Hello,

We sell toys online under our own brand, and we want a walking horse carriage toy for next season: a winged pony that trots and beats its wings ahead of a four-wheeled carriage. On the carriage is a clear dome in which small coloured beads whirl, with lights and sound. It is for children from three years, on hard indoor floors. One switch starts everything, and when the toy meets a wall it must find its own way on.

We plan 100,000 a year. It is a cheap product, so cost matters in every choice. It travels by post, fully built, in a box of 310 x 110 x 175 mm inside, and may weigh 500 g with cells.

It runs on AA cells at 4.5 V, takes about 4 W, and should play for 1.5 hours on a set. It should travel at 0.2 to 0.35 m/s, and stand on a slope of 8 degrees without tipping.

Most returns come from broken or jammed toys. After falls of 850 mm onto a hard floor no bead or cell may come out. Children will hold the toy back while it runs, and this must neither strip nor overheat anything. A push of 20 N on a hoof, forward or back, or sideways on a wing tip, should break nothing. A cell put in backward must do no harm. EN 71-1 and IEC 62115 apply, and the cells must be out of reach without a tool.

The maker is a plastics toy factory. Its moulds can have slides, but no unscrewing or collapsing cores. Assembly is by hand, with screwdrivers and small bench machines, so pieces must go in along simple ways.

Kind regards

## Design

**What the brief asks of the mechanism**

Four things move at very different speeds: wheels at a few turns a second, legs at a pace the eye can follow, wings with them, and beads that need a fast stir. The hard cases are a stalled drive, a held leg, a fall of 850 mm and a 20 N push. For a toy of about 370 g the fall brings 0.37 x 9.81 x 0.85 = 3.1 J.

**Do the legs really walk?**

Legs that push the toy are the obvious idea. A hoof 41 mm from its pivot, swung 13 degrees each way, steps 18.6 mm. At 1.56 trots a second that gives 2 x 18.6 x 1.56 = 58 mm/s, far below 0.2 m/s. Reaching that speed would take over five trots a second, or a swing of some 50 degrees each way. So the carriage drives and the horse hangs on two shafts, its hooves at least 1.5 mm clear of the floor. This suits hard floors only.

**Three motors instead of one**

One motor for everything would need shafting through the hitch and up to the dome. Three equal 130-size motors, each beside its work, need only wires. The leg motor lies at the foot of the neck. The drive motor stands upright: lying down it is 36.5 mm long with its spindle, and only 29 mm lie between the drive case's rear and the swivel axis.

**Turning away from walls**

Sensors and steering would cost a second drive and logic. Instead, a cage with two tyres turns freely under the carriage's nose. The motor drives an upright shaft, whose 10-tooth bevel pinion turns a 16-tooth crown gear on the drive axle. When the toy is blocked and the axle stops, the pinion walks round the crown gear and turns the cage to a new heading.

The ratio is 2.8 x 2.8 x 2.6 x 1.6 = 32.6. At 9,000 rpm the axle makes 276 rpm, and the 18.6 mm fitted tyre gives 0.27 m/s.

- Available at the axle: 0.7 mN m x 32.6 x 0.66 = 15 mN m.
- Needed to roll: with a drag of a tenth of the weight, 0.36 N x 9.3 mm = 3.4 mN m.
- Needed to slip: 0.6 x 3.2 N x 9.3 mm = 18 mN m, a little above the rated load and far below the 81 mN m of a stall.

If a child holds the cage too, the bevel pinion's teeth see about 18 N, or 18 / (3 x 0.61 x 0.27) = 36 MPa. Acetal, which yields near 65 MPa, bears that.

**Keeping the nose up**

The horse pulls the centre of mass forward, to an estimated 10 mm behind the swivel and 52 mm up. A drive unit in place of the front axle, 22.5 mm further back, would leave that mass ahead of its support, and the toy would sit on its hooves. With the swivel out in front, the tipping angle is atan(10/52) = 10.9 degrees with the tyres straight ahead. With the cage turned by 45 degrees the line through the tyres passes 10 x cos 45 = 7.1 mm from the centre of mass, and at 7.7 degrees the toy leans over until a front wheel or a hoof takes its weight. The front axle floats 0.6 mm, so the tyres keep their load.

**Legs that may be held**

A worm and 24-tooth wheel, then 10 teeth on 40, give 96:1 and 94 rpm. Two opposed cranks of 4.5 mm throw each work a fore and a hind slotted lever, 19.9 mm from pivot to crank: 13 degrees each way, as a trot. A leg of some 5 g needs at most 1 mN m; the crank has about 20.

The worm cannot be driven backward, so a forced leg needs two guards. The crank gear is sprung onto four ridges and slips at about 30 mN m. At 14.2 degrees, two lugs of each leg meet the ends of windows in the horse's wall. The crank's own travel ends at 13 degrees, so its pin takes the first of a push, until play and flex bring the lugs to bear. A 20 N push at 40 mm puts 0.8 N m / (2 x 7.7 mm) = 52 N on each lug, or 15 MPa on 2.6 x 1.32 mm of ABS.

An eccentric on the same crankshaft lifts a yoke 1.5 mm each way. The yoke rocks both wing holders by fingers 7 mm from their hinges, 12.4 degrees each way.

**The hitch**

Horse, legs and shafts weigh about 1.1 N, some 80 mm ahead of the deck's sockets: 45 N mm for each shaft. A foot held by its screw alone, 3.7 mm from the foot's front edge, would load that screw with 12 N for every g of shock. So each shaft ends in a tenon that stands 14 mm deep in the deck, and the screw only draws it down.

**Stirring beads without a grille**

A fan under a grille needs slots finer than the 2.6 mm beads, and one more piece. A two-bladed rotor directly on the third motor needs neither. Its pitched feet run 0.5 mm over a dished floor, so they pass under the beads. A resistor of 12 ohms slows it to an estimated 4,500 rpm. Screws or snaps could open in a fall, so polycarbonate dome and floor are welded by ultrasound, and the body halves trap the flange.

**Materials and moulds**

At 100,000 a year nearly every plastic piece is injection moulded. Visible shells are ABS with walls of about 1.5 mm, which also keeps the weight down. Gears are acetal, gearboxes PA6, road wheels PP, tyres, tail and wings TPE. Horse, mane, legs and body are split into halves that draw sideways, with 2 degrees of draft on the horse's sculpted skins. All screws but the door's, which has a bought insert, cut their own thread in plain holes, and the worm's mould splits along its axis, so no core unscrews. Axles are cut or headed from steel wire.

**Cells, current and leads**

Three AA cells lie across the pan. Two ribs at each plus contact let the nub through and hold a reversed cell 0.3 mm off. Motors and lamps take 0.25 + 0.25 + 0.17 + 0.05 = 0.72 A, and the speaker adds 0.22 A at its peaks. Behind a 1.1 A resettable fuse, the drive and leg motors each have one that holds 0.35 A and trips at 0.7 A, under the 0.8 A that a stalled motor draws through it at 4.5 V. The motors, speaker, switch and plugs are bought.

The sound board takes its 28 AWG leads through four plugs. The horse's pair runs in the left shaft, under a staked cover, and down through its tenon.

**Building and opening it**

1. The leg gearbox is closed and can be run alone.
2. Each leg goes through its horse half and its lever is screwed on from inside. The gearbox is laid in and the horse closed.
3. The filled dome is welded and clamped between the body halves, which are screwed to the deck. The horse drops in from above.
4. Drive, contacts, speaker and board go into the pan. The four plugs are pushed in, and four screws close it.
5. Axles, wheels and wings follow, then cells and door.

The same four pan screws open it for repair.

**Check against the brief**

- Size: met, about 276 x 96 x 158.5 mm in a box of 310 x 110 x 175 mm.
- Mass under 500 g: estimated at 370 g; to be weighed.
- 4.5 V and about 4 W: met, 3.2 W steady and 4.2 W at the speaker's peaks.
- 1.5 hours: to be tested; it needs up to 1.4 Ah from each cell.
- Speed of 0.2 to 0.35 m/s: met by calculation at 4.5 V, with 0.27 m/s at the motor's rated load and about 0.32 at the lighter load of rolling; to be measured on fresh and on worn cells.
- Finding its way on from a wall: to be tested.
- Slope of 8 degrees: by estimate the toy doesn't fall over, but it leans. The buyer must still be asked whether that counts as standing; if not, the swivel must move further forward. With the tyres straight the toy stands level up to 10.9; with the cage askew it leans at 7.7 with the cage at 45 degrees, and at atan(10 x cos 65 / 52) = 4.6 at worst, with it near 65. It leans by less than 3 degrees, until a front wheel and a hoof stand on the floor. The line through these two passes some 35 mm from the centre of mass, so the toy falls over only at atan(35/52) = 34 degrees, less that lean.
- Fall of 850 mm, beads and cells held: to be tested.
- Held while running: clutch and tooth stress answer it, the fuses only on fresh cells. Below 4.5 x 0.7 / 0.8 = 3.9 V a stalled motor no longer trips its fuse, so one that trips lower is needed, or proof that the motor bears this current. Heating and slip torque to be tested.
- 20 N on a hoof: 15 MPa at the stops; crank pin, leg, hub and shafts to be tested. The leg's square stub is spared the full 0.8 N m: its 0.15 mm of play in the lever lets the leg turn by some 2.6 degrees, and the lugs bear about 1.2 degrees past the crank's travel.
- 20 N on a wing tip: nothing breaks, by calculation; the wings' hold is to be tested. Through a stiff wing the push, at 45 mm, would put 0.9 N m on the holder's 8 x 2.6 mm tongue, 100 MPa where acetal yields near 65. The tongue itself holds about 13 N in bending alone, and less at the rear tip, where 20 N x 55 mm = 1.1 N m would also twist it; the holder's thin finger is weaker still. An outward push would put 0.9 N m / 7 mm = 129 N on its end, and 2.7 mm from there, where it is 3 x 2 mm, 129 x 2.7 / (3 x 2 x 2 / 6) = 174 MPa. So the wings are moulded in a clear TPE of 70 Shore A, with a modulus of about 5.5 MPa, and fold. Some 37 mm of wing stand free above the socket, with a second moment of area of at most 100 mm^4. To lay the tip over by some 80 degrees takes 10 x 5.5 x 100 / 37^2 = 4 N, and then the push slides off. A fifth of the loads above is left: 20 MPa in the tongue, with some 15 MPa of shear from the twist, and 35 MPa in the finger. Whether the soft sockets stay on the tongue's barbs is to be tested.
- Reversed cell: met on paper, by 0.3 mm at the ribs; to be tested with several makes of cell.
- Tool needed for the cells: met, by a captive screw.
- One switch for everything: met, it lies in the plus lead ahead of all motors, lamps and sound.
- Moulds and hand assembly: no core unscrews; that none must collapse is for the mould maker to confirm, piece by piece. All pieces but saddle and door go in along straight lines; a trial build is due.
- EN 71-1 and IEC 62115: to be tested.
- Cost: not costed; three motors are the price of simple gearing.

design.py (build123d, millimetres) builds the pieces and their assembly, and ends with product, the parts list, where each made piece names the folder of its shop programs. Its other words: bodies: what moves as one, the first standing still; joins: how the copies of a body hold; joints: a tree, each at 0 in the pose drawn; holds_by: the pair that keeps a setting, or hand, or load; stops: copies that meet at the end of a range; loops: pins that close a linkage; couples: gears, screws, belts and cables; rolls: how it runs on the floor; cables: drawn only; order: each copy with the way it comes from, and how far; show: about six seconds of the product at work; set: formed after fitting; along: threaded on before the wire is fixed; planet: wheels on a carrier; yearly: how many are made in a year; spec: the ratings, loads, sizes and flows of such a product; drives: what moves each axis. Part 1 of 4:

FILE: design.py
"""Winged horse with bead carriage: a battery toy with a bump-and-go drive, four trotting legs, flapping wings and a bead dome."""
from bisect import bisect
from functools import cache
from itertools import accumulate
from math import acos, asin, atan2, copysign, cos, degrees, dist, pi, radians, sin, sqrt, tan

from build123d import *


# ---------------------------------------------------------------- sizes: x forward, y to the horse's left; pairs are (x, z) on the horse
WALL, THIN = 1.5, 1.3                                   # shells; gearboxes and small parts
DRAFT, RIB_DRAFT, SKIN_DRAFT = 1, 0.6, 2
SCREW, SCREW_HEAD = 2.3, 4.4                            # tapping screws for plastics
SHORT, MEDIUM, LONG = 6, 8, 12                          # their lengths
PILOT, BOSS, CLEAR, WELL, WELL_BOSS, PIN_DRAFT = 1.95, 4.6, 2.5, 5, 7.4, 0.7   # PILOT: at the mouth of its tapered hole
PEG, PEG_POST, PLAY = 2.4, 4.8, 0.22                    # PLAY: on the diameter, between two mouldings
STAKE_D, STAKE_H = 1.8, 0.48                            # head of a heat-staked stud, in stud diameters
GRIP, TYRE_GRIP, LEAD_IN = 0.05, 0.8, 0.3               # interference under a knurl or key, and of a tyre; chamfer of bores and pegs
RUN, MESH = 0.15, 0.12                                  # play on a gear's bearing; spur gears stand MESH closer, as their teeth push that play apart
WEB_DEEP, GATE_D = 0.3, 0.8                             # a wheel's web is sunk, and the stubs of its three pin gates stand in it
MODULE, PINION_TEETH, PINION_L, PINION_CAP, SHIFT = 0.5, 10, 4.4, 1, 0.3   # pinions are shifted out, their wheels in
PIN, SHOULDER_D, POINT, GEAR_PIN_L = 2, 3, 0.2, 12      # steel pins and shafts
PIN_BORE = PIN + RUN
CAN_D, CAN_FLATS, CAN_L, NOSE_D, NOSE_L, TAIL_D, TAIL_L, SPINDLE_L = 20, 15, 25, 6, 1.6, 10, 2, 9.5   # 130 motor
TERMINAL_AT, TERMINAL_H = (3, 23), 1.5                  # its two solder tabs on one flat: beside the axis, behind the face
CRADLE, STRAP_SEAT, STRAP_SCREW, STRAP_T, STRAP_W = 10, 10.2, 15.5, 1.4, 13.2   # from the motor's face and axis

# horse: each row is an arch (x, z of one foot, x, z of the other, half width, fullness)
TORSO = [(110, 72, 110, 32.4, 20, 2.6), (119, 71.4, 119, 32, 20.4, 2.7), (128, 70.8, 130, 32, 20.5, 2.7), (136, 71.3, 146, 32.2, 20.5, 2.7),
         (140, 73, 161, 35.3, 19.8, 2.5), (142, 74.3, 170.4, 45, 18, 2.25), (143.5, 76, 171.6, 57, 15.8, 2.25), (145.4, 79, 171.6, 67, 14, 2.4),
         (150.6, 89, 176, 77, 13.6, 2.3), (156.6, 100.4, 180, 88, 13, 2.3), (163.6, 108, 182, 97, 11.5, 2.2)]
HEAD = [(177, 110.6, 176, 70.5, 18.3, 2.4), (183, 111, 181, 70.8, 18.5, 2.4), (189, 109, 186, 72, 17.4, 2.4), (194.6, 102.5, 190, 72.6, 15.3, 2.25),
        (199, 94, 193, 72.4, 12.8, 2.25), (203.6, 88, 196.5, 71, 11.4, 2.4), (208, 85.6, 200, 68.8, 11.5, 2.6), (211, 83.8, 202.6, 68.4, 11.5, 2.7)]
SCARF = [(141.2, 71.3, 168.4, 43.8, 17, 2.25), (140, 73.3, 171.8, 44.4, 19.2, 2.15), (140.4, 74.6, 173.6, 47.8, 19, 2.1), (141, 75.3, 173.2, 51.6, 18.1, 2.1),
         (141.5, 75.8, 173.7, 54.8, 17.9, 2.1), (142, 76.3, 173, 58, 16.8, 2.15), (142.5, 76.8, 173.4, 60.6, 16.8, 2.15),
         (143, 77.3, 172.8, 62.6, 15.9, 2.2), (143.6, 77.9, 173.3, 64.6, 16.1, 2.2), (147, 79.8, 170.4, 67, 13, 2.4)]
EAR_AT, EAR_LEAN = (175.5, 12.2, 103), 15
EAR = [(4.6, 1, -4.6, 1, 2.1, 2.4), (4.7, 7, -4.7, 7, 2.2, 2.4), (4.3, 11, -4.3, 11, 2.1, 2.3)]
CHEEK_STRAP = [(184.8, -1.5, 110.8), (184.7, 4.5, 110.4), (183, 10.6, 108), (176.8, 15.4, 101.4), (171.9, 16, 92), (171.6, 15.5, 83), (174.2, 11.4, 75), (176.4, 5, 71.2),
               (176.7, -1.5, 70.6)]
HORSE_SCREWS = [(164.5, 92), (165.8, 55), (98, 55.5)]
MANE_PEGS, TAIL_PEG, PLUME_PEG, MUZZLE_PEG = [(157.6, 88.6), (176, 103.4)], (102, 63.5), (187, 101.5), (204.5, 78)
HORSE_WALL, TAB, PLUME_TAB = 1.5, 2.4, 5                # the tabs in the seam: of mane and tail, and of the plume, which stands free
MANE_HALF, MANE_SLOT = 4.4, [(138, 79.5), (149.6, 78.1), (158.7, 95.6), (166, 104.5), (181.7, 107.3), (181.7, 122), (138, 122)]
MANE = [(141.8, 83.4, 150, 82, MANE_HALF, 3), (143.8, 90, 153, 88, MANE_HALF, 3), (149.2, 100.6, 158, 96.8, MANE_HALF, 3),
        (155.6, 109.6, 162.4, 103.6, MANE_HALF, 3), (163, 116, 167.4, 106.8, MANE_HALF, 3), (170, 118.8, 172, 108, MANE_HALF, 3),
        (175.6, 118.2, 175.4, 108, MANE_HALF, 3)]
TAIL_LOCKS = [[(93.4, 73.4, 95.8, 69.4, 2.8, 2.3), (88, 73.8, 90.6, 65, 3.7, 2.3), (79, 69.5, 83.5, 61.5, 3.9, 2.3), (71, 65.4, 73, 57.8, 3.7, 2.3), (63, 65, 63.5, 59.5, 2.8, 2.3)],
              [(89.4, 68.3, 92, 64.4, 2.6, 2.3), (81.5, 63.6, 87, 57, 3.4, 2.3), (73, 59.5, 77, 51.8, 3.5, 2.3), (66, 58.6, 66.5, 52, 3.2, 2.3), (61, 56.6, 59.5, 52.6, 2.4, 2.3)],
              [(85, 60.5, 88.6, 58.3, 2.2, 2.3), (77, 54.4, 82.5, 48.2, 3.1, 2.3), (68, 53.4, 69, 44.4, 3, 2.3), (60.5, 49.4, 60, 44, 2.4, 2.3)]]
TAIL_STRANDS = [[(90, 71), (82, 67.6), (73, 62.8), (65, 62.4)], [(86, 64.6), (79, 59), (72, 55.6), (64, 55.2)], [(82, 55), (76, 50.6), (69, 48.8), (62, 47)]]
PLUME = [(194.4, 106, 190.2, 110, 3.6, 2.4), (197.8, 110, 193.4, 112.9, 3.8, 2.3), (200.6, 115.3, 195.2, 116.6, 5.6, 2.2), (202.2, 122, 195.8, 121.5, 7.2, 2.2),
         (200.2, 127.6, 194.8, 125, 6.8, 2.2), (197.8, 132.4, 193.2, 128, 7.4, 2.2), (191.9, 136.6, 189.6, 131.2, 6.8, 2.2),
         (187, 136.2, 186.4, 132.4, 6, 2.2), (181.5, 137, 181.6, 133, 6, 2.2), (176, 135, 176.6, 132.2, 4.4, 2.2)]
PLUME_HOLLOW = [(197.4, 114.8, 1.6, 3), (199.4, 118.4, 4.2, 3.4), (200, 122, 5.4, 3), (198.2, 126.7, 5.2, 3), (196, 131, 5.6, 3), (191, 134.3, 5, 3.8),
               (186.8, 134.2, 4.2, 4), (180.4, 134.4, 3.2, 4.4)]     # x, z of its floor; half width, and how far out that is reached
HOLLOW_WAY = 210                                        # the plume's hollow opens this way
PLUME_BARBS = [[(199, 116), (199.6, 121), (197.6, 126)], [(200.4, 123.6), (197.8, 128.4), (194, 131.6)], [(197.6, 131), (193.4, 133.6), (188.4, 134.6)]]
SADDLE_Z, SADDLE_MOUTH, SADDLE_NOTCH = 67.2, 17.2, (6.4, 12.5)
SADDLE = [(112.4, -16.2, 112.4, 16.2, 15.5, 2.6), (117, -17.6, 117, 17.6, 13, 2.5), (123, -18.2, 123, 18.2, 9, 2.3), (129, -18.2, 129, 18.2, 9.5, 2.3),
          (134.3, -17.8, 134.3, 17.8, 12.9, 2.1)]
SADDLE_LEAVES = [[(136, 14.4), (136.6, 10), (136, 5), (134.6, 1.6)], [(133.4, 11.6), (132.6, 7.6), (130.6, 3.4)], [(112, 13.4), (110.8, 8.6), (110.6, 2.4)],
                 [(116.4, 14), (114.6, 9), (114.4, 2.4)]]                           # x, y
SCROLLS = [(119.2, 18.4, 6.2), (119.2, 20.6, 3), (114.8, 16.8, 4.8), (137.9, 17.8, 6.2), (137.9, 20, 3)]   # x, y, diameter
HOOKS = [(112, -1), (136, 1)]                           # the saddle's hooks: x of the edge caught, the barb's way
HOOK_W, HOOK_T, HOOK_BARB, HOOK_Z = 5, 1.2, 0.5, (67.7, 69.25, 72.2, 86)   # z: tip, catch, top of the neck, above the root

# legs: rows about the pivot, (front, back, outer height, inner height, fullness)
FORE, HIND, LEG_Y, LEG_WALL = (147.5, 42.5), (109.5, 42.5), 19, 1.4
LEG_ROWS = {"fore": [(10.5, 0, -10.5, 0, 6.2, 4.3, 2.4), (10.4, -7, -9.4, -7, 6.5, 4.4, 2.4), (10.2, -15, -7.2, -15, 6.8, 5.2, 2.3), (10.6, -23, -4.8, -23.5, 7, 5.5, 2.2),
                     (11.8, -29, -2.8, -30, 7, 5.2, 2.2), (14.2, -33.8, 0, -34.9, 7, 5, 2.2), (15.8, -37.8, 0, -39.4, 7.6, 5.6, 2.2)],
            "hind": [(13.3, 0, -13.3, 0, 4.6, 4.3, 2.5), (11.6, -7, -13.3, -7, 5.8, 4.4, 2.4), (7, -16, -12.4, -16, 6.8, 5.2, 2.3), (5.2, -23, -10.6, -23.5, 7, 5.5, 2.2),
                     (5.6, -28.4, -8.4, -29.4, 7, 5.2, 2.2), (7.4, -32.6, -6.6, -34, 7, 5, 2.2), (9.4, -37.3, -6.6, -39, 7.6, 5.6, 2.2)]}
HOOF_ROWS = {"fore": [(14.6, -33.4, -0.8, -34.5, 7.4, 5.5, 2.2), (15.8, -35.8, -1, -37.3, 8, 6, 2.2), (17, -38.1, -0.8, -39.9, 8.4, 6.4, 2.2)],
             "hind": [(7.9, -32.2, -7.3, -33.7, 7.4, 5.5, 2.2), (9.3, -35, -7.5, -36.7, 8, 6, 2.2), (10.6, -37.7, -7.4, -39.5, 8.4, 6.4, 2.2)]}
LEG_SCREW, LEG_PEG = {"fore": (0.7, -11), "hind": (-1.5, -11)}, {"fore": (6.6, -33), "hind": (0, -32.4)}
POCKETS, POCKET_Y, POCKET_WALL, LEG_HUB_Y = [(FORE, 11.3), (HIND, 14.1)], 14.2, 1.32, 14.45
LEVER_HUB, LEVER_FLANGE, LEVER_SPIGOT, LEG_SQUARE, SQUARE_END, LEVER_SEAT = 8.4, 10.6, 7.4, 4.6, 10.9, 9.5   # diameters; across; y
HIND_FLANGE = 9.6                                       # the hind lever's flange is smaller, to turn clear of the belly
STOP_R, STOP_AT, STOP_ARC, STOP_SWING = (6.4, 9), (35, 145), 40, 14.2   # two lugs of each leg in windows of the horse; the crank swings it 13 degrees

# leg gearbox
CRANK, THROW, CRANK_PIN, JOURNAL = (128.5, 48.5), 4.5, 3, 4.8
BAR_D, BAR_FLAT, BAR_END = 3, 1, 8.1                    # the crankshaft; its flat and its ends from the middle
CRANK_ANGLE = 90                                        # of the left crank as it stands; the right one is opposite
CRANK_TEETH, WORM_WHEEL_TEETH, WORM_D, WORM_RISE, WHEEL_ANGLE = 40, 24, 5, 65, 19
WORM_FROM, WORM_TO, MOTOR_BACK = -3, 5, 7.5             # along the worm's axis from where it meshes
WORM_WHEEL_Y, WORM_PIN_Y = 1.2, -7.8                     # half its face; the right end of its pin
BOX_IN, BOX_OUT, BOX_TOP = 5.7, 7, 67.1
BOX_SCREWS, BOX_POSTS = [(114.2, 52.5), (154.3, 49)], [(116.5, 61), (140, 62.5)]
CRANK_Y, LEVER_Y, LEVER_T = (7.3, 8.9), {"fore": 9.1, "hind": 10.9}, 1.6
CLUTCH_Y, CRANK_GEAR_Y, CAM_Y, CAM_D, LIFT = (-5.5, -4.3), (-4.3, -1.8), (2.9, 3.8, 5.5), 8, 1.5   # the eccentric covers the crank's hub, so the yoke may float over it
DOG_R, DOG_HIGH, SPRING_D, SPRING_WIRE, SPRING_COILS, SPRING_FREE = (3.6, 5.8), 0.6, 6.2, 0.5, 2.5, 7.5
WING_HINGE, FINGER_Y, FINGER_D, FINGER_STOP, HOLDER_W = (10, 64.5), 3, 2.8, 2.15, 6   # (y, z)
WING_ROOT, WING_LEAN, TONGUE, SOCKET = (19, 67), 17, (8, 2.6, 7), (10.8, 5.1, 8.4)   # (y, z); width, thickness and length
BARB_W, BARB_HIGH, BARB_Z = 2.4, 0.45, (2.6, 5)         # on both faces of the tongue
WING_T, WING_R, WING_SAG, WING_TWIST = 1.5, 140, 3.7, 5
WING = [(4.4, 1), (4.6, 6), (6.8, 11, 6), (0.4, 42, 6), (-14, 45.4, 8), (-32, 44.4), (-32.6, 43.2), (-55, 41.4, 0.9), (-41, 36, 8), (-30, 24.5, 30), (-17, 16, 20), (-8, 12.5, 4), (-4.6, 6), (-4.4, 1)]
WING_RIBS = [([(0, 1.6), (0.8, 9), (1.2, 17), (-0.8, 28), (-3.4, 37.8), (-9, 41.6)], 7.6, 2, 1),      # the arm and the stem's second rib: path, width, height on each face
             ([(-2.4, 2), (-3, 7.5), (-5.4, 12.6), (-11, 16.4), (-18, 19.8)], 4.4, 1.5, 1.3)]

# shafts
SHAFT_Y, SHAFT_WALL, HITCH, WIRE_HOLE = 24, 1.7, (127.2, 53), (132.4, 53.8)
HITCH_PEGS, HITCH_PEG_D = [(121.6, 53.5), (132.2, 49.7)], 2.8
SHAFT = [(58.3, 39, 70.5, 39, 5, 4), (59, 45.6, 73, 42.2, 5, 4), (66, 53.4, 78, 45.4, 5, 4.4), (81, 59.3, 88, 47.8, 5, 4.6), (100, 62, 100, 48.5, 5, 4.6),
         (117, 62, 116, 47.3, 5, 4.6), (128.4, 61.2, 127.6, 45.8, 5, 4.2)]
SOLE_X, SOLE_T = (58.5, 70.3), 2.6
TENON = [(58.5, 21.3), (69, 21.3), (69.1, 24.3), (69, 26.6), (61.5, 28.3), (58.7, 27), (58.4, 24.3)]   # (x, y) where it enters the deck
TENON_Z, MORTISE_WALL, FOOT_SCREW, FOOT_DEEP, FOOT_CHANNEL = 25, 1.8, (66.6, 24), 7, (60.4, 64.3, 26)   # the channel: x, x, y
COVER_STUDS, COVER_STUD, COVER_SEAT, COVER_DEEP = [(90, 53), (112, 53.2)], 1.8, 1.2, 2.6

# carriage: pairs are (x, y)
MID, HALF_BASE, WHEEL_D, WHEEL_Y, WHEEL_W, TREAD_RIBS, CAP_D, CAP_PEG = -4, 31.5, 42, 36.6, 8, 80, 15, 5.2
AXLE_D, AXLE_L, AXLE_FLOAT = 2.5, 85, 0.6
DECK_Z, DECK_CREASE, NOSE_TOP, BONNET_TOP, DECK_ROUND = 20, 42, 39, 42.8, 1
DECK_PLAN = [(-59, 35.8, 8), (36, 35.8, 30), (51.5, 33)]
NOSE_PLAN = [(69.5, 29, 5), (77.5, 17.5, 5), (80, 6, 5)]
DECK_TOP = [(-62, 10), (-59.6, 44), (-55, 58.6, 12), (-33, 61.2, 1.8), (-32.4, 53.3, 0.4), (3, 46.6, 190), (46.4, 53.1, 1.8), (48.2, 49.8, 0.4), (51.4, 49.6, 1.8), (52.8, 10)]
HATCH = (-26, 37, 24.4)                                 # opening in the deck for motors and wires
ORNAMENT_Z, ORNAMENT_PEG = 34, 7
PAN_Z, PAN_SCREWS, PAN_JOINT = 16, [(-51, 27.5), (42, 26.5)], 40
HULL_R, HULL_Y, HULL_WIDEST, HULL_PLATE, HULL_TOP = 250, 37, 85, 1.6, 89.6
HULL_END = [(48.6, 62, 0.6), (52.2, 66.5, 6), (53.8, 77, 0.3), (56.6, 77.6, 1), (56.8, 82, 2.4), (54.4, 83.4), (48, HULL_TOP, 2.4)]   # (x from the middle, z)
HULL_SIDE = [(49.6, 62, 1), (53.2, 66, 6), (54.6, 76, 1), (57.6, 77.2, 2), (57.6, 83.6, 2), (59.8, 88, 4), (58.4, 93.6, 3.2), (47, 90, 10), (26.4, 90), (25.6, 91.4), (8.8, 91.4), (8, 90)]
TURRET_X, TURRET_TOP, RAIL_X, RAIL_Y, RAIL_TOP = 17.2, 96.4, 40.6, 17.5, 98.6
HULL_SCREW, HULL_JOINT = (42, 66), 12
HULL_PADS, PAD_Z, PAD_DEEP = [(-14, 28.6), (19, 28.6)], 50.8, 5.8
SHELVES, SHELF_Z = [(8, 30), (20, 24)], 64              # gussets under the dome: x from the middle, y of the tip; their foot
DOME_R, DOME_TOP, DOME_ROUND, DOME_WALL, FLANGE_R, FLANGE_Z = 33.9, 158.5, 28.5, 1.3, 34.9, (86, 87.6)
FLOOR_Z, FLOOR_RIM, LAMP_R, FLOOR_EAR = 79.9, 84.5, 22, (38, 16)   # the ears' reach and width
WELD_R, WELD_W, WELD_HIGH = 33.7, 0.9, 0.5              # the floor's ridge melts into a groove of the dome; drawn as the weld leaves it
LAMP_Z, LAMP_POST = FLOOR_Z - STRAP_SEAT, STRAP_SCREW   # the lamp board shares the screws of the motor's strap
ROTOR_R, ROTOR_TOP, ROTOR_T, ROTOR_ANGLE, BEAD_D, BEADS = 28, 109.5, 1.6, 60, 2.6, 40
SCOOP_X, SCOOP_W, SCOOP_PITCH, SCOOP_GAP = (3, 12.8, 26.4), 5, 35, 0.5   # the pitched foot of each blade, and its gap over the dish

# batteries and electrics
BAY_X, CELL_PITCH, CELL_Z, CELL_L, BAY_Y, BAY_TOP = -3, 15, 24.9, 50.3, 27.5, 32.3   # three AA cells, IEC R6
GUARD_Y, GUARD_GAP, GUARD_W = 23.96, 6, 2.2             # ribs at each plus pole pass a cell's nub (5.5 at most) and keep a flat end 0.3 off the tongue
LIP_Z = 22                                              # the lips that hold a contact begin here; below, its slot is open to the bay
STRIP, CONTACT_W, CONTACT_H, CONTACT_BARB, CONTACT_Z, LUG, EYE_D = 0.25, 11, 14, 0.45, 17.8, (3, 5.4), 1.6
TONGUE_W, TONGUE_ROOT, TONGUE_L, TONGUE_BEND, TOE_L, TOE_BEND, BEND_R = 3, 2.1, 6.2, 18, 1, 80, 1
TONGUE_SLOT, TONGUE_ROUND = 1.8, 0.5                    # the slot each side of a tongue, and its corners; the strip below it twists as part of the spring
DOOR_SCREW, DOOR_TABS, DOOR_THREAD, INSERT_D, INSERT_L, KEEPER = (-30, 10), 19.5, 2.5, 3.5, 4, (5, 0.6)   # M2.5; INSERT_D is the heat-set insert's hole, its knurl stands over that
DOOR_TAB_W, DOOR_TAB_L, DOOR_RIB = 10, 4, (1.1, 46, 3)  # a tab's reach over the pan's floor; thickness, length and height of the ribs beside the cells
SWITCH_AT, SWITCH_Z, SWITCH_HOLES, SWITCH_TRAVEL = (-42, 18), 23, 15, 3
SPEAKER_AT, SPEAKER_Z, SPEAKER_D, SPEAKER_H, FOAM = (-42.3, -8), 24, 27, 6, (8, 4, 2.7)   # foam: diameter, free and squeezed height
VOLTS, LEAD_D, PAD_PITCH = 4.5, 0.8, 3.7                # 28 AWG leads; their pads on the lamp board
WAY_PITCH, HEADER, PLUG_HIGH = 2, (1.95, 4.5, 6, 0.55), 8   # JST PH: end beyond the last pin, depth, height, middle beside the pins; height when mated
SOCKETS = {"Pan": (-11.2, 9, 5), "Dome": (-11.2, -10, 4), "Horse": (12.3, 13, 2), "Drive": (12.3, -13, 2)}   # x, y on the board, ways; the two motor feeds are alike
LEAD_CLIP = (43, 18.6, 44)                              # two fingers of the deck pinch the horse's leads
LAMP_BOARD, LAMP_PADS_Y = (13, 26), 19                  # inner and outer radius
BOARD_AT, BOARD_Z, BOARD_SIZE, BOARD_ROUND, BOARD_HOLES, BOARD_T = (-8, 0), 38, (30, 44), 2, 18, 1.2

# bump-and-go drive
SWIVEL, CAGE_R, CAGE_Z, COLLAR_R, COLLAR_Z = (50, 0), 17, (1.7, 20), 19.5, 10
TYRE_D, TYRE_Y, RIM_D, RIM_FLANGE, TYRE_RELIEF = 18, (8.5, 12.5), 14, 0.7, 0.6   # a fitted tyre is 18.6 across; the cage's roof is relieved over it
CAGE_SCREW, NECK_D, NECK_TOP = 11.6, 6.1, 26.3
OUTPUT_TEETH, OUTPUT_T, COMPOUND_TEETH, GEAR_Z, GEAR_STEP, SHAFT_Z = 26, 3, 28, 26.6, 3.2, (12.8, 17.55, 37)   # end, shoulder, end
BEVEL_MODULE, BEVEL_TEETH, CROWN_TEETH, BEVEL_SHIFT, BEVEL_TOE = 0.7, 10, 16, 0.25, 3.6   # straight bevel pair
CROWN_R, CROWN_Y, CROWN_HUB, BEVEL_R, BEVEL_Z = 5.9, (3.3, 4.6, 5.7), (0.5, 6.65), 4.25, (6.15, 7.2)   # from the apex: web, rim, back; the pinion's shroud
CASE_Z, EAR_T, GEAR_PIN_Z, LID_Z, DRIVE_MOTOR_Z = 23, 2.8, 24, 35.4, 41.5
CASE_PLAN = [(21.1, -11.4, 4.5), (55, -11.4, 5), (59.3, -4, 5), (59.3, 5, 5), (47.5, 14.4, 5), (27, 14.4, 3), (21.1, 2, 3)]
CASE_EARS, LID_SCREWS = [(34.5, 20), (34.5, -20), (72.3, 0)], [(43.5, -8.3), (31.5, 11)]

# ---------------------------------------------------------------- shapes that many pieces share
CUT, KEEP = Mode.SUBTRACT, Mode.INTERSECT


def side(y=0.0):
    """A sketch plane at y whose two axes are x and z; it extrudes toward -y."""
    return Plane.XZ.offset(-y)


def level(z=0.0):
    return Plane.XY.offset(z)


def rod(a, b, d, draft=0.0):
    """A round post or hole from a to b, d across at a, narrowing toward b by its draft."""
    a, b = Vector(a), Vector(b)
    at, long = Plane(a, z_dir=b - a), (b - a).length
    return Solid.make_cone(d / 2, d / 2 - long * tan(radians(draft)), long, at) if draft else Solid.make_cylinder(d / 2, long, at)


def yrod(at, y0, y1, d, draft=0.0):
    return rod((at[0], y0, at[1]), (at[0], y1, at[1]), d, draft)


def zrod(at, z0, z1, d, draft=0.0):
    return rod((*at, z0), (*at, z1), d, draft)


def slab(x0, x1, y0, y1, z0, z1):
    return Solid.make_box(abs(x1 - x0), abs(y1 - y0), abs(z1 - z0), Plane((min(x0, x1), min(y0, y1), min(z0, z1))))


def ball(at, d):
    return Solid.make_sphere(d / 2, Plane(at, x_dir=(0, -1, 0), z_dir=(0.6, 0, 0.8)))


def oblong(u0, u1, v0, v1):
    return [(u0, v0), (u1, v0), (u1, v1), (u0, v1)]


def polar(at, r, angle):
    return (at[0] + r * cos(radians(angle)), at[1] + r * sin(radians(angle)))


def inset(corners, by):
    """The polygon with every side moved inward."""
    pts = [Vector(p[0], p[1]) for p in corners]
    turn = copysign(1, sum(a.cross(b).Z for a, b in zip(pts, pts[1:] + pts[:1])))
    out = []
    for k, (p, given) in enumerate(zip(pts, corners)):
        m, n = (Vector(-w.Y, w.X).normalized() * turn for w in (p - pts[k - 1], pts[(k + 1) % len(pts)] - p))
        q = p + (m + n) * (by / (1 + m.dot(n)))
        bulges = (p - pts[k - 1]).cross(pts[(k + 1) % len(pts)] - p).Z * turn > 0
        out.append((q.X, q.Y, *(max(r - by if bulges else r + by, 0.2) for r in given[2:])))
    return out


def outline(corners, at=Plane.XY):
    """A closed wire through corners (u, v) or (u, v, radius)."""
    pts, arcs = [Vector(p[0], p[1]) for p in corners], []
    for k, (p, given) in enumerate(zip(pts, corners)):
        a, b = (pts[k - 1] - p).normalized(), (pts[(k + 1) % len(pts)] - p).normalized()
        half, r = acos(a.dot(b)) / 2, sum(given[2:])
        arcs.append([p + a * (r / tan(half)), p + (a + b).normalized() * (r / sin(half) - r), p + b * (r / tan(half))] if r else [p])
    edges = []
    for arc, after in zip(arcs, arcs[1:] + arcs[:1]):
        edges += [Edge.make_three_point_arc(*arc)] if len(arc) == 3 else []
        edges.append(Edge.make_line(arc[-1], after[0]))
    return Wire(edges).transform_shape(at.reverse_transform)


def prism(corners, plane, a, b, draft=0.0):
    """The outline carried from plane(a) to plane(b), narrowing toward b by its draft."""
    first = outline(corners, plane(a))
    if draft:
        return Solid.make_loft([first, outline(inset(corners, abs(b - a) * tan(radians(draft))), plane(b))], ruled=True)
    return Solid.extrude(Face(first), plane(b).origin - plane(a).origin)


def turned(section, at=Plane.XY):
    """A solid of revolution about the plane's normal, from corners (r, z) or (r, z, radius)."""
    return Solid.revolve(Face(outline(section, Plane(at.origin, at.x_dir, -at.y_dir))), 360, Axis(at.origin, at.z_dir))


def bore(a, b, d, lead=LEAD_IN):
    """A hole from its mouth at a, which has a lead-in, to b."""
    a, long = Vector(a), dist(a, b)
    return turned([(0, 0), (d / 2 + lead, 0), (d / 2, lead), (d / 2, long), (0, long)], Plane(a, z_dir=Vector(b) - a))


def ybore(at, y0, y1, d):
    return bore((at[0], y0, at[1]), (at[0], y1, at[1]), d)


def zbore(at, z0, z1, d):
    return bore((*at, z0), (*at, z1), d)


def ypeg(at, y0, y1, d, lead=LEAD_IN, draft=0.0):
    """A peg with a lead-in at its end y1."""
    long = abs(y1 - y0)
    r = d / 2 - (long - lead) * tan(radians(draft))
    return turned([(0, 0), (d / 2, 0), (r, long - lead), (r - lead, long), (0, long)], Plane((at[0], y0, at[1]), z_dir=(0, y1 - y0, 0)))


def sector(at, radii, angle, arc, y0, y1):
    """A part of a ring about y, its middle at this angle."""
    section = Plane((at[0], 0, at[1]), x_dir=(1, 0, 0), z_dir=(0, 0, 1))
    axis = Axis(section.origin, (0, -1, 0))
    return Solid.revolve(Face(outline(oblong(*radii, y0, y1), section)), arc, axis).rotate(axis, angle - arc / 2)


def along(rows, count):
    """Rows at even steps on curves that pass through the given ones and never overshoot them."""
    steps = [max(dist(a[:2], b[:2]), dist(a[2:4], b[2:4]), abs(a[4] - b[4]) if len(a) > 4 else 0) for a, b in zip(rows, rows[1:])]
    rates = [[(v - u) / h for u, v in zip(a, b)] for a, b, h in zip(rows, rows[1:], steps)]
    slopes = [rates[0], *([2 * p * q / (p + q) if p * q > 0 else 0 for p, q in zip(a, b)] for a, b in zip(rates, rates[1:])), rates[-1]]
    out = []
    for i in range(count):
        s, k = i * sum(steps) / (count - 1), 0
        while k < len(steps) - 1 and s > steps[k]:
            s, k = s - steps[k], k + 1
        t, h = s / steps[k], steps[k]
        out.append([(1 + 2 * t) * (1 - t) ** 2 * a + t * (1 - t) ** 2 * h * p + t * t * (3 - 2 * t) * b + t * t * (t - 1) * h * q
                    for a, b, p, q in zip(rows[k], rows[k + 1], slopes[k], slopes[k + 1])])
    return out


def arch(xa, za, xb, zb, high, full, spans=12):
    """Even steps on an arch from a to b over the plane y = 0. full: 2 is an ellipse, 4 nearly square."""
    a, b = Vector(xa, 0, za), Vector(xb, 0, zb)
    fine = [(a + b) / 2 + (a - b) / 2 * copysign(abs(cos(t)) ** (2 / full), cos(t)) + Vector(0, high * round(sin(t), 9) ** (2 / full), 0)
            for t in (pi * k / 120 for k in range(121))]
    run = [0, *accumulate((q - p).length for p, q in zip(fine, fine[1:]))]
    spots = [(bisect(run, s := run[-1] * k / spans) - 1, s) for k in range(1, spans)]
    return [a, *(fine[i] + (fine[i + 1] - fine[i]) * ((s - run[i]) / (run[i + 1] - run[i])) for i, s in spots), b]


def closing(row, inner, depth):
    """Rows that round a body off over depth beyond its last row."""
    a, b = Vector(row[:2]), Vector(row[2:4])
    mid, out = (a + b) / 2, Vector(a.Y - b.Y, b.X - a.X).normalized()
    out *= copysign(depth, out.dot(mid - (Vector(inner[:2]) + Vector(inner[2:4])) / 2))
    return [(*tuple(mid + (a - mid) * f + out * sqrt(1 - f * f))[:2], *tuple(mid + (b - mid) * f + out * sqrt(1 - f * f))[:2], row[4] * f, 2 + (row[5] - 2) * f)
            for f in (0.92, 0.78, 0.6, 0.4, 0.16)] if depth else []


def sculpt(rows, ends=(0, 0), wall=0.0, count=24):
    """A sculpted half body on the plane y = 0, with draft all round, lofted through arches: (x, z of one foot, x, z of the other,
    height, fullness). ends: how deeply each end is rounded off. With wall: the room inside it, which reaches just past the plane."""
    rows = closing(rows[0], rows[1], ends[0])[::-1] + list(rows) + closing(rows[-1], rows[-2], ends[1])
    grid, wires = [arch(*row) for row in along(rows, count)], []
    lean, last = tan(radians(SKIN_DRAFT)), count - 1
    turn = copysign(1, (grid[1][6] - grid[0][6]).cross(grid[0][7] - grid[0][5]).Y)
    for i, line in enumerate(grid):
        before, after, points = grid[max(i - 1, 0)], grid[min(i + 1, last)], []
        axis = (line[-1] - line[0]).cross(Vector(0, 1, 0)).normalized()
        axis *= copysign(1, axis.dot(after[6] - before[6])) * (1 if i else -1)
        for j, p in enumerate(line):
            across = line[j + 1] - line[j - 1] if 0 < j < 12 else Vector(0, 1 if j == 0 else -1, 0)
            normal = (after[j] - before[j]).cross(across).normalized() * turn
            q = p - normal * wall - Vector(normal.X, 0, normal.Z) * (p.Y * lean)
            points.append(q - axis * (axis.dot(q - line[0]) + wall + q.Y * lean) if i in (0, last) else q)
        feet = [points[k] - (points[k + step] - points[k]) * max(1, 0.6 / points[k + step].Y) for k, step in ((0, 1), (12, -1))]
        wires.append(Wire([Edge.make_spline([feet[0], *points, feet[1]], parameters=list(range(15))), Edge.make_line(feet[1], feet[0])]))
    return Solid.make_loft(wires).cut(slab(-300, 300, -50, -0.2 if wall > 0 else 0, -300, 300)).solid()


def cord(skin, path, width, proud, centre=None, strands=0, pointed=True, curve=999):
    """A raised cord on a surface, leaning so that it draws along y, or a groove if proud is negative. path: points (x, z) laid on along y,
    or (x, y, z) laid on from centre. strands: it is a twisted rope. pointed: its ends run out. curve: the surface's radius across it."""
    count, foot = 4 * strands + 1 if strands else 3 * len(path) + 2, copysign(0.3, proud)
    guide, spots, wires = Edge.make_spline([Vector(p) if centre else Vector(p[0], 0, p[1]) for p in path]), [], []
    for k in range(count):
        p = guide.position_at(k / (count - 1))
        way = (p - Vector(centre)).normalized() if centre else Vector(0, 1, 0)
        spots.append(max(skin.find_intersection_points(Axis(p, way)), key=lambda hit: hit[0].dot(way)))
    for k, (p, normal) in enumerate(spots):
        ahead = (spots[min(k + 1, count - 1)][0] - spots[max(k - 1, 0)][0]).normalized()
        twist, size = bool(strands) * max(normal.Y, 0), max(sin(pi * k / (count - 1)), 0.02) ** 0.4 if pointed else 1
        across, high = normal.cross(ahead).normalized(), proud - 0.4 * twist * (1 + cos(k * pi / 2))
        flat = Vector(across.X, 0, across.Z).normalized()
        up, sag = (normal - flat * flat.dot(normal)).normalized(), normal * ((width * size) ** 2 / (8 * curve))
        top = [p + ((across + ahead * 0.5 * twist) * (width / 2 * u) + up * ((high + foot) * v)) * size - up * foot - sag * u * u
               for u, v in ((-1, 0), (-0.6, 0.7), (0, 1), (0.6, 0.7), (1, 0))]
        under = [top[-1], p - up * (foot * (1 + size)) - sag, top[0]]
        wires.append(Wire([Edge.make_spline(top, parameters=list(range(5))), Edge.make_spline(under, parameters=[0, 1, 2])]))
    return Solid.make_loft(wires)


def dome_on(at, d, high):
    """A rounded stud that stands on a plane: the cap of a ball."""
    r = (d * d / 4 + high * high) / (2 * high)
    return Solid.make_sphere(r, Plane(at.origin + at.z_dir * (high - r), x_dir=-at.z_dir, z_dir=at.x_dir)) & Solid.make_cylinder(d, high + 1, at)


def stake_head(at, way, d):
    """The head of a stud of diameter d, melted down on the face at this point."""
    return rod(at, Vector(at) + Vector(way) * (STAKE_H * d), STAKE_D * d)


def flank(count, module, shift, thin, long=1.0):
    """(radius, half angle) from root to tip of an involute tooth of 20 degrees; thin is its share of the backlash, long its addendum."""
    pitch, angle = module * count / 2, radians(20)
    base, tip, root = pitch * cos(angle), pitch + module * min(long + shift, long + 0.2), pitch - module * (1.5 - shift)
    half = (module * (pi / 2 + 2 * shift * tan(angle)) - thin) / (2 * pitch) + tan(angle) - angle
    radii = [root, (max(base, root) + tip) / 2, tip] if base < root + 0.1 else [root, base + 0.1, (base + tip) / 2, tip]
    return [(r, degrees(half - tan(a := acos(min(base / r, 1))) + a)) for r in radii]


def gear_outline(count, points):
    """Teeth with this flank, the first on +x."""
    edges = []
    for k in range(count):
        up, down = ([polar((0, 0), r, 360 * k / count + s * a) for r, a in points] for s in (-1, 1))
        edges += [Edge.make_line(*f[:2]) for f in (up, down) if len(f) == 4] + [Edge.make_three_point_arc(*f[-3:]) for f in (up, down)]
        edges += [Edge.make_line(up[-1], down[-1]), Edge.make_line(down[0], polar((0, 0), points[0][0], 360 * (k + 1) / count - points[0][1]))]
    return Wire(edges)


def toothed(count, plane, a, b, shift=0.0, thin=0.08):
    return Solid.extrude(plane(a) * Face(gear_outline(count, flank(count, MODULE, shift, thin))), plane(b).origin - plane(a).origin)


def bevelled(count, mate, shift, z0, z1):
    """Straight bevel teeth about z between two heights over their apex; they have the involute of their back cone."""
    cone = atan2(count, mate)
    back = BEVEL_MODULE * sqrt(count ** 2 + mate ** 2) / 2 / cos(cone)
    slopes = [(r * cos(cone) / (back - r * sin(cone)), a / cos(cone)) for r, a in flank(count / cos(cone), BEVEL_MODULE, shift, 0.08, 1.1)]
    return Solid.make_loft([Pos(0, 0, z) * gear_outline(count, [(slope * z, a) for slope, a in slopes]) for z in (z0, z1)], ruled=True)


def web_radii(count):
    """Where a wheel's sunk web begins, where its gates stand, and where it ends."""
    outer = MODULE * count / 2 - 1.7
    return outer - 2.4, outer - 1.2, outer


def gate_spots(count):
    return [polar((0, 0), web_radii(count)[1], a) for a in (90, 210, 330)]


def sunk_web(count, face):
    """The recess in a wheel's face, a plane that looks outward, less the stubs of the gates."""
    inner, _, outer = web_radii(count)
    recess = turned([(inner, 0), (inner + 0.1, -WEB_DEEP), (outer - 0.1, -WEB_DEEP), (outer, 0)])
    return face * recess.cut(*(zrod(at, -1, 1, GATE_D) for at in gate_spots(count)))


def centres(wheel):
    """From a wheel's axis to its pinion's."""
    return MODULE * (wheel + PINION_TEETH) / 2 - MESH


def keyed(round_part, y0, y1, flat, lead, angle=180):
    """A bar or hole along y, less a flat that faces this angle. lead: how far the flat flares at y0 and at y1."""
    step = copysign(LEAD_IN, y1 - y0)
    edge = [(flat + lead[0], y0)] * bool(lead[0]) + [(flat, y0 + step * bool(lead[0])), (flat, y1 - step * bool(lead[1]))] + [(flat + lead[1], y1)] * bool(lead[1])
    return round_part - prism([*edge, (4, y1), (4, y0)], level, -4, 4).rotate(Axis.Y, -angle)


def bar_hole(y0, y1, angle=180):
    """A pressed seat on the crankshaft, from its mouth at y0."""
    return keyed(ybore((0, 0), y0, y1, BAR_D - GRIP), y0, y1, BAR_FLAT - GRIP / 2, (LEAD_IN, 0), angle)


# ---------------------------------------------------------------- places that follow from the sizes
WORM_WHEEL = polar(CRANK, centres(CRANK_TEETH), WHEEL_ANGLE)
WORM = polar(WORM_WHEEL, (MODULE * WORM_WHEEL_TEETH + WORM_D) / 2, WORM_RISE - 90)
PIVOT = {"fore": FORE, "hind": HIND}
SECOND = polar(SWIVEL, centres(OUTPUT_TEETH), 150)
FIRST = polar(SECOND, centres(COMPOUND_TEETH), 210)
DRIVE_MOTOR = polar(FIRST, centres(COMPOUND_TEETH), 210)
AXLES, AXLE_Z, DRIVE_Z = (MID - HALF_BASE, MID + HALF_BASE), WHEEL_D / 2, TYRE_D / 2


def by_worm(u, v=0.0):
    """A point u along the worm's axis and v ahead of it."""
    return polar(polar(WORM, u, WORM_RISE), v, WORM_RISE - 90)


def bearing_of(a, b):
    return degrees(atan2(b[1] - a[1], b[0] - a[0]))


def both_sides(points):
    return [(x, s * y, *rest) for s in (1, -1) for x, y, *rest in points[::s]]


# ---------------------------------------------------------------- horse
def leg_pocket(pivot, r, y, grow=0.0):
    """The recess in which a leg swings."""
    x, z = pivot
    tall = (r + grow) / sin(radians(9))
    return prism([(x, z + tall, r + grow), *((x + s * (tall + 18) * tan(radians(9)), z - 18) for s in (-1, 1))], side, y + 12, y, DRAFT)


def ear_place():
    return Pos(EAR_AT) * Rot(-EAR_LEAN, 0, 0)


@cache
def horse_skin():
    head, middle = sculpt(HEAD, (12, 5), count=32), (184, 0, 90)
    ear = sculpt(EAR, (4.5, 5), count=20)
    hollow = cord(ear, [(0, 3.4), (0, 8.6), (0, 14)], 5.6, -0.6, curve=12)
    with BuildPart() as skin:
        add(sculpt(TORSO, (19, 7), count=38))
        add(head)
        add(sculpt(SCARF, count=32))
        add(ear_place() * ear.fuse(ear.mirror(Plane.XZ)).cut(hollow))
        wide = head.fuse(head.mirror(Plane.XZ))
        add(cord(wide, CHEEK_STRAP, 5.8, 1.9, middle, 17, False, 10))
        add(cord(wide, [(203, -1.5, 89), (202.2, 6, 87.5), (199.6, 11.5, 83), (196.6, 12, 77), (194.6, 7, 72.6), (194.2, -1.5, 71.6)], 5.4, 1.6, (198, 0, 80), 9, False, 30))
        add(cord(head, [(171, 86), (179, 85.8), (187, 85), (194, 82.6), (199, 79.5)], 3.8, 1.1, curve=12))
        add(cord(head, [(178.6, 92.6), (184, 93.4), (189, 93.6), (194, 92.4)], 10, 0.55, curve=13))       # eye
        add(cord(head, [(207, 79.6), (208.9, 81), (210.8, 81.2)], 4, 0.6, curve=5))                    # nostril
        add(ball((174, 16.6, 89.6), 5.8))                                                       # rosette
        add(ball((194.2, 11, 78.6), 6.2))                                                     # bit ring
        add(cord(wide, [(202.6, 11.5, 75.5), (204.4, 9.5, 72.8), (206, 5.5, 71), (206.6, -1.5, 70.5), (206, -5.5, 71)], 2, -0.6, (204, 0, 78)), mode=CUT)   # mouth
        add(slab(0, 300, -20, 0, 0, 200), mode=CUT)
        add(prism([(u, v, 2.3) for u, v in oblong(HITCH_PEGS[0][0] - 2.4, WIRE_HOLE[0] + 2.4, HITCH_PEGS[1][1] - 2.2, HITCH[1] + 3)], side, 19.2, SHAFT_Y, DRAFT))
        add([leg_pocket(at, r + 0.2, POCKET_Y) for at, r in POCKETS], mode=CUT)
    return skin.part


@cache
def horse_room(wall=HORSE_WALL):
    inward = POCKET_WALL * wall / HORSE_WALL
    with BuildPart() as room:
        add(sculpt(TORSO, (19, 7), wall, 38))
        add(sculpt(HEAD, (12, 5), wall, 32))
        add([leg_pocket(at, r + 0.2, POCKET_Y - inward, inward) for at, r in POCKETS], mode=CUT)
    return room.part


def tab(peg, toward, grow=0.0):
    """The outline of a tab with an eye on a peg."""
    way = bearing_of(peg, toward)
    return [(*polar(polar(peg, -2.9, way), 2.7 + grow, way + s), 2.4) for s in (90, -90)] + [polar(toward, 2.7 + grow, way + s) for s in (-90, 90)]


def seam_tabs():
    """The peg, root and thickness of each tab."""
    return [(MANE_PEGS[0], (152.8, 91), TAB), (MANE_PEGS[1], (175.1, 109.2), TAB), (TAIL_PEG, (93.6, 70.6), TAB), (PLUME_PEG, (192.6, 108.6), PLUME_TAB)]


def seam_slots():
    """Where the mane, the tabs of tail and plume, and the saddle's hooks pass through the seam."""
    return [prism(MANE_SLOT, side, -1, MANE_HALF + 0.1, RIB_DRAFT), *(prism(tab(at, to, 0.1), side, -1, (thick + PLAY) / 2) for at, to, thick in seam_tabs()[2:]),
            *(prism(oblong(x, x - s * (HOOK_T + HOOK_BARB + 1.6), 68, 74), side, -1, HOOK_W / 2 + 0.2, RIB_DRAFT) for x, s in HOOKS)]


def horse_half(right):
    pegs = [(at, thick) for at, _, thick in seam_tabs()]
    with BuildPart() as room:
        add(horse_room())
        add([yrod(at, 22, 0, (WELL_BOSS if right else BOSS) + 0.5, RIB_DRAFT) for at in HORSE_SCREWS], mode=CUT)
        add([yrod(at, 22, (thick + PLAY) / 2, PEG_POST + 0.2, RIB_DRAFT) for at, thick in pegs], mode=CUT)
        add(yrod(MUZZLE_PEG, 22, 0, PEG_POST + 0.2, RIB_DRAFT), mode=CUT)
        add([prism(oblong(x - 0.2 * s, x + 1.4 * s, HOOK_Z[1], 74), side, 14, -1, RIB_DRAFT) for x, s in HOOKS], mode=CUT)   # lands for the saddle's hooks
        add([yrod(at, 22, BOX_OUT + 0.03, 4.3, RIB_DRAFT) for at in BOX_POSTS], mode=CUT)
    with BuildPart() as half:
        add(horse_skin())
        add(slab(0, 300, -1, -0.1, 0, 200), mode=CUT)
        add(room.part, mode=CUT)
        add([ypeg(at, BOX_OUT + 0.5, BOX_IN - 0.4, PEG) for at in BOX_POSTS])
        add([ybore(at, POCKET_Y - POCKET_WALL - 0.05, 16, LEVER_HUB + PLAY) for at in (FORE, HIND)], mode=CUT)
        for angle in STOP_AT:                            # the ends of these windows stop a leg that is forced
            add([sector(at, (STOP_R[0] - 0.3, STOP_R[1] + 0.3), angle, STOP_ARC + 2 * STOP_SWING, 12, 15) for at in (FORE, HIND)], mode=CUT)
        add(prism(oblong(CRANK[0] - TONGUE[0] / 2 - 0.55, CRANK[0] + TONGUE[0] / 2 + 0.55, 61.4, 76), side, 22, -1, RIB_DRAFT), mode=CUT)
        add(seam_slots(), mode=CUT)
        add(yrod(HITCH, SHAFT_Y, 16.5, PILOT, PIN_DRAFT), mode=CUT)
        add([yrod(at, SHAFT_Y - 0.5, SHAFT_Y + 2, HITCH_PEG_D) for at in HITCH_PEGS])
        if right:
            add([yrod(at, 24, 1.8, WELL + 0.4, 0.55) for at in HORSE_SCREWS], mode=CUT)
            add([yrod(at, -1, 2, CLEAR) for at in HORSE_SCREWS], mode=CUT)
            add([yrod(at, 0, 5.5, PEG + PLAY + 0.05, PIN_DRAFT) for at, _ in [*pegs, (MUZZLE_PEG, TAB)]], mode=CUT)
            mirror(about=Plane.XZ, mode=Mode.REPLACE)
        else:
            add([yrod(at, 0, 9.5, PILOT, PIN_DRAFT) for at in HORSE_SCREWS], mode=CUT)
            add([yrod(at, thick / 2 + 0.8, -thick / 2 - 1.8, PEG + 0.05, PIN_DRAFT) for at, thick in [*pegs, (MUZZLE_PEG, TAB)]])
            add(yrod(WIRE_HOLE, SHAFT_Y, 16, 2.8, PIN_DRAFT), mode=CUT)
    return half.part


def make_horse_left():
    return horse_half(False)


def make_horse_right():
    return horse_half(True)


def seam_half(bodies, room, tabs, right):
    """Half of the mane, tail or plume, with tabs that hang on the horse's pegs."""
    with BuildPart() as piece:
        for body in bodies:
            add(body)
        if room:
            add(room.cut(*(prism(tab(at, to, 0.1), side, 6, -1, DRAFT) for at, to, _ in tabs)), mode=CUT)
        add([prism(tab(at, to), side, 0, thick / 2) for at, to, thick in tabs])
        add([yrod(at, -1, 3, PEG + PLAY) for at, *_ in tabs], mode=CUT)
        if right:
            mirror(about=Plane.XZ, mode=Mode.REPLACE)
    return piece.part


def mane_half(right):
    return seam_half([sculpt(MANE, (3.8, 5.6), count=30)], sculpt(MANE, (3.8, 5.6), THIN + 0.1, 30), seam_tabs()[:2], right)


def make_mane_left():
    return mane_half(False)


def make_mane_right():
    return mane_half(True)


def make_tail():
    locks = [sculpt(lock, (1.8, 3.4), count=22) for lock in TAIL_LOCKS]
    with BuildPart() as tail:
        add(seam_half([lock - cord(lock, path, 1.4, -0.4) for lock, path in zip(locks, TAIL_STRANDS)], None, seam_tabs()[2:3], False))
        mirror(about=Plane.XZ)
    return tail.part


def plume_hollow():
    """The hollow of the plume's inner side, carried on outward."""
    wires, out = [], Vector(cos(radians(HOLLOW_WAY)), 0, sin(radians(HOLLOW_WAY)))
    for x, z, half, run in PLUME_HOLLOW:
        flank = [(60, 1.5 * half + 1), (3 * run, 1.5 * half), (run, half), (0.3 * run, 0.58 * half)]
        points = [Vector(x, v, z) + out * u for u, v in (*flank, (0, 0), *((u, -v) for u, v in flank[::-1]))]
        wires.append(Wire([Edge.make_spline(points[1:-1], parameters=[-5, -2.2, -1, 0, 1, 2.2, 5]), *Wire.make_polygon([*points[-2:], *points[:2]], close=False).edges()]))
    return Solid.make_loft(wires)


def make_plume():
    """A scooped feather."""
    vane = sculpt(PLUME, (0, 4.4), count=36)
    with BuildPart() as plume:
        add(seam_half([vane, *(cord(vane, path, 2, 0.5, curve=5) for path in PLUME_BARBS)], None, seam_tabs()[3:], False))
        mirror(about=Plane.XZ)
        add(plume_hollow(), mode=CUT)
    return plume.part


def saddle_skin(wall=0.0, leaves=()):
    skin = sculpt(SADDLE, (5.4, 5), wall, 30)
    with BuildPart() as body:
        add(skin)
        for path in leaves:
            add([cord(skin, [(x, s * y) for x, y in path], 2.6, 0.7, curve=8) for s in (1, -1)])
    return Pos(0, 0, SADDLE_Z) * Rot(90, 0, 0) * body.part


def hook_neck(x, s):
    """The gap over a hook's barb, which takes the horse's wall, and its way out under the saddle's end."""
    return slab(x - 0.15 * s, x + 20 * s, -HOOK_W / 2 - 0.3, HOOK_W / 2 + 0.3, *HOOK_Z[1:3])

def make_saddle():
    """Snaps into the horse's back; a blade through a wing's notch frees the forward hook."""
    back, (tip, catch, _, root) = sculpt(TORSO, (19, 7), -0.2, 38), HOOK_Z
    with BuildPart() as saddle:
        add(saddle_skin(leaves=SADDLE_LEAVES))
        for x, y, d in both_sides(SCROLLS):
            add(ball((x, y, SADDLE_Z), d))
        add(saddle_skin(THIN), mode=CUT)
        add(prism(oblong(100, 150, -SADDLE_MOUTH, SADDLE_MOUTH), level, SADDLE_Z - 5, SADDLE_Z, RIB_DRAFT), mode=CUT)   # the scrolls are flat inside
        add(back, mode=CUT)
        add(back.mirror(Plane.XZ), mode=CUT)
        for s in (1, -1):
            add(prism(oblong(CRANK[0] - SADDLE_NOTCH[0], CRANK[0] + SADDLE_NOTCH[0], s * SADDLE_NOTCH[1], s * 30), level, 84, 60, RIB_DRAFT), mode=CUT)
        for x, s in HOOKS:
            lean = (root - catch) * tan(radians(RIB_DRAFT))
            arm = inset(oblong(x - s * (HOOK_T + 0.15), x + s * HOOK_BARB, -HOOK_W / 2, HOOK_W / 2), -lean)
            add(prism(arm, level, root, tip, RIB_DRAFT) & saddle_skin(THIN / 2))
            add(prism([(x + s * 0.6, catch - 0.2), (x - s * 0.4, tip - 0.1), (x + s * 0.6, tip - 0.1)], side, -HOOK_W, HOOK_W), mode=CUT)   # lead-in
            add(hook_neck(x, s), mode=CUT)
    return saddle.part


def leg_rows(kind, inner, rows=LEG_ROWS):
    return [(*row[:4], row[5 if inner else 4], row[6]) for row in rows[kind]]


def leg_room(kind, inner, wall=LEG_WALL):
    return sculpt(leg_rows(kind, inner), (LEG_ROWS[kind][0][0], 0), wall, 26)


def square(across, angle, corner=0.6):
    return [(*polar((0, 0), across / sqrt(2), angle + a), corner) for a in (45, 135, 225, 315)]


def leg_shell(kind, inner, right):
    """One shell of a leg, about its pivot; the two shells meet at y = 0. The inner one has a square stub, onto which the lever is screwed
    from inside the horse, and two lugs that bring a push on the hoof straight into the horse's wall."""
    screw, peg, deep, end = LEG_SCREW[kind], LEG_PEG[kind], LEG_Y - LEG_HUB_Y, LEG_Y - SQUARE_END - 0.1
    with BuildPart() as room:
        add(leg_room(kind, inner))
        add(yrod(screw, 8, 0, (WELL_BOSS if inner else BOSS) + 0.2, RIB_DRAFT), mode=CUT)
        add(yrod(peg, 8, 0, PEG_POST + 0.1 if inner else 3.8, RIB_DRAFT), mode=CUT)
        if inner:                                        # the stub's boss and its ribs
            add(yrod((0, 0), 8, 0.1, BOSS + 1, RIB_DRAFT), mode=CUT)
            add([prism(rib, side, 8, 0.2, RIB_DRAFT) for rib in (oblong(-15, 15, -0.6, 0.6), oblong(-0.6, 0.6, -8, 15))], mode=CUT)
    with BuildPart() as shell:
        add(sculpt(leg_rows(kind, inner), (LEG_ROWS[kind][0][0], 0), count=26))
        add(sculpt(leg_rows(kind, inner, HOOF_ROWS), count=5))
        if inner:
            add(yrod((0, 0), 2, deep, LEVER_FLANGE, DRAFT))
            add([sector((0, 0), STOP_R, angle, STOP_ARC, 1, LEG_Y - POCKET_Y + POCKET_WALL) for angle in STOP_AT])
        add(room.part, mode=CUT)
        if inner:
            stub = square(LEG_SQUARE, bearing_of(PIVOT[kind], CRANK))
            add(prism(stub, side, deep, end - LEAD_IN, RIB_DRAFT))
            add(prism(inset(stub, (end - LEAD_IN - deep) * tan(radians(RIB_DRAFT))), side, end - LEAD_IN, end, 45))
            add(yrod((0, 0), end, 0.9, PILOT, PIN_DRAFT), mode=CUT)
            add(yrod(screw, 8, LEG_WALL, WELL + 0.1, RIB_DRAFT), mode=CUT)
            add(yrod(screw, -1, 2, CLEAR), mode=CUT)
            add(yrod(peg, -1, 3.3, PEG + PLAY), mode=CUT)
        else:
            add(yrod(screw, -1, 5.2, PILOT), mode=CUT)
            add(ypeg(peg, 1, -2.8, PEG))
        if inner != right:
            mirror(about=Plane.XZ, mode=Mode.REPLACE)
    return shell.part


def make_fore_outer_left():
    return leg_shell("fore", False, False)


def make_fore_inner_left():
    return leg_shell("fore", True, False)


def make_fore_outer_right():
    return leg_shell("fore", False, True)


def make_fore_inner_right():
    return leg_shell("fore", True, True)


def make_hind_outer_left():
    return leg_shell("hind", False, False)


def make_hind_inner_left():
    return leg_shell("hind", True, False)


def make_hind_outer_right():
    return leg_shell("hind", False, True)


def make_hind_inner_right():
    return leg_shell("hind", True, True)


def wing_curve(by=0.0):
    """The cylinder that the wing is curved round; by: inward from the blade's middle."""
    root, span, chord = Vector(0, 0, 3), Vector(-0.8, 0, 0.6), Vector(0.6, 0, 0.8)
    axis = chord * cos(radians(WING_TWIST)) + Vector(0, sin(radians(WING_TWIST)), 0)
    out = Vector(0, cos(radians(WING_TWIST)), 0) - chord * sin(radians(WING_TWIST))
    centre = root + span * sqrt(2 * WING_R * WING_SAG) + out * (WING_R - WING_SAG)
    return Solid.make_cylinder(WING_R + by, 200, Plane(centre - axis * 100, x_dir=out, z_dir=axis))


def wing_socket(mouth=-1):
    """The room for the holder's tongue; it flares toward its mouth."""
    wide, thick, long = TONGUE
    return prism(oblong(-wide / 2 - 0.04, wide / 2 + 0.04, -thick / 2 - 0.04, thick / 2 + 0.04), level, long + 0.1, mouth, -RIB_DRAFT)


def wing(right):
    """A clear feathered wing; its origin is the mouth of its socket, whose two windows take the holder's barbs."""
    wide, thick, long = SOCKET
    with BuildPart() as piece:
        add(prism(WING, side, -12, 12))
        add(wing_curve(WING_T / 2), mode=KEEP)
        add(wing_curve(-WING_T / 2), mode=CUT)
        blade = piece.part
        for path, width, outer, inner in WING_RIBS:
            add(cord(blade, path, width, outer))
            add(cord(blade.mirror(Plane.XZ), path, width, inner).mirror(Plane.XZ))
        for path in ([(-11, 42.4), (-20, 43), (-31, 43)], [(-9, 38.6), (-28, 40.2), (-48, 41)], [(-7.6, 34.8), (-24, 37), (-42, 38.4)],
                     [(-6.6, 31), (-21, 33.4), (-37.6, 35.4)], [(-5.8, 27.2), (-19, 29.8), (-34, 32)], [(-5.2, 23.4), (-17, 26), (-30.6, 28.4)],
                     [(-4.6, 19.6), (-14, 22), (-26.6, 24.8)], [(-4.2, 15.8), (-12, 18.2), (-21.6, 21)], [(-4, 12.2), (-9, 14.6), (-15.6, 17.2)]):
            add(cord(blade, path, 3, 0.8))                                                               # feathers
        for s in (1, -1):
            add(prism([(u, v, 0.6) for u, v in oblong(-wide / 2, wide / 2, 0, long)], side, 0, s * thick / 2, DRAFT))
        add(wing_socket(), mode=CUT)
        add(slab(-BARB_W / 2 - 0.3, BARB_W / 2 + 0.3, -thick, thick, BARB_Z[0] - 0.05, BARB_Z[1] + 0.3), mode=CUT)
        if right:
            mirror(about=Plane.XZ, mode=Mode.REPLACE)
    return piece.part


def make_wing_left():
    return wing(False)


def make_wing_right():
    return wing(True)


def shaft_room(wall=SHAFT_WALL):
    return sculpt(SHAFT, (0, 9), wall, 30)


def cover_stakes():
    return [((x, COVER_SEAT, z), (0, -1, 0), COVER_STUD) for x, z in COVER_STUDS]


def tenon(grow=0.0):
    """The end of the left shaft that stands in the deck."""
    return prism(inset(TENON, -grow), level, NOSE_TOP + 0.3, TENON_Z, RIB_DRAFT)


def foot_channel(right):
    """What is cored out of a shaft's tenon, about y = 0; on the left the horse's leads come down here."""
    x0, x1, y = FOOT_CHANNEL
    way_up = [(x1, NOSE_TOP + SOLE_T + 1), (x1 - 2.2, NOSE_TOP + SOLE_T + 1), (x1 - 2.2, NOSE_TOP)] * (not right)
    return prism([(x0, TENON_Z - 1), (x1, TENON_Z - 1), (x1, TENON_Z + FOOT_DEEP + 1.4), (x1 + 1.6, TENON_Z + FOOT_DEEP + 1.4), (x1 + 1.6, NOSE_TOP - 3),
                  (x1, NOSE_TOP), *way_up, (x0, NOSE_TOP)], side, -4, y - SHAFT_Y, RIB_DRAFT)
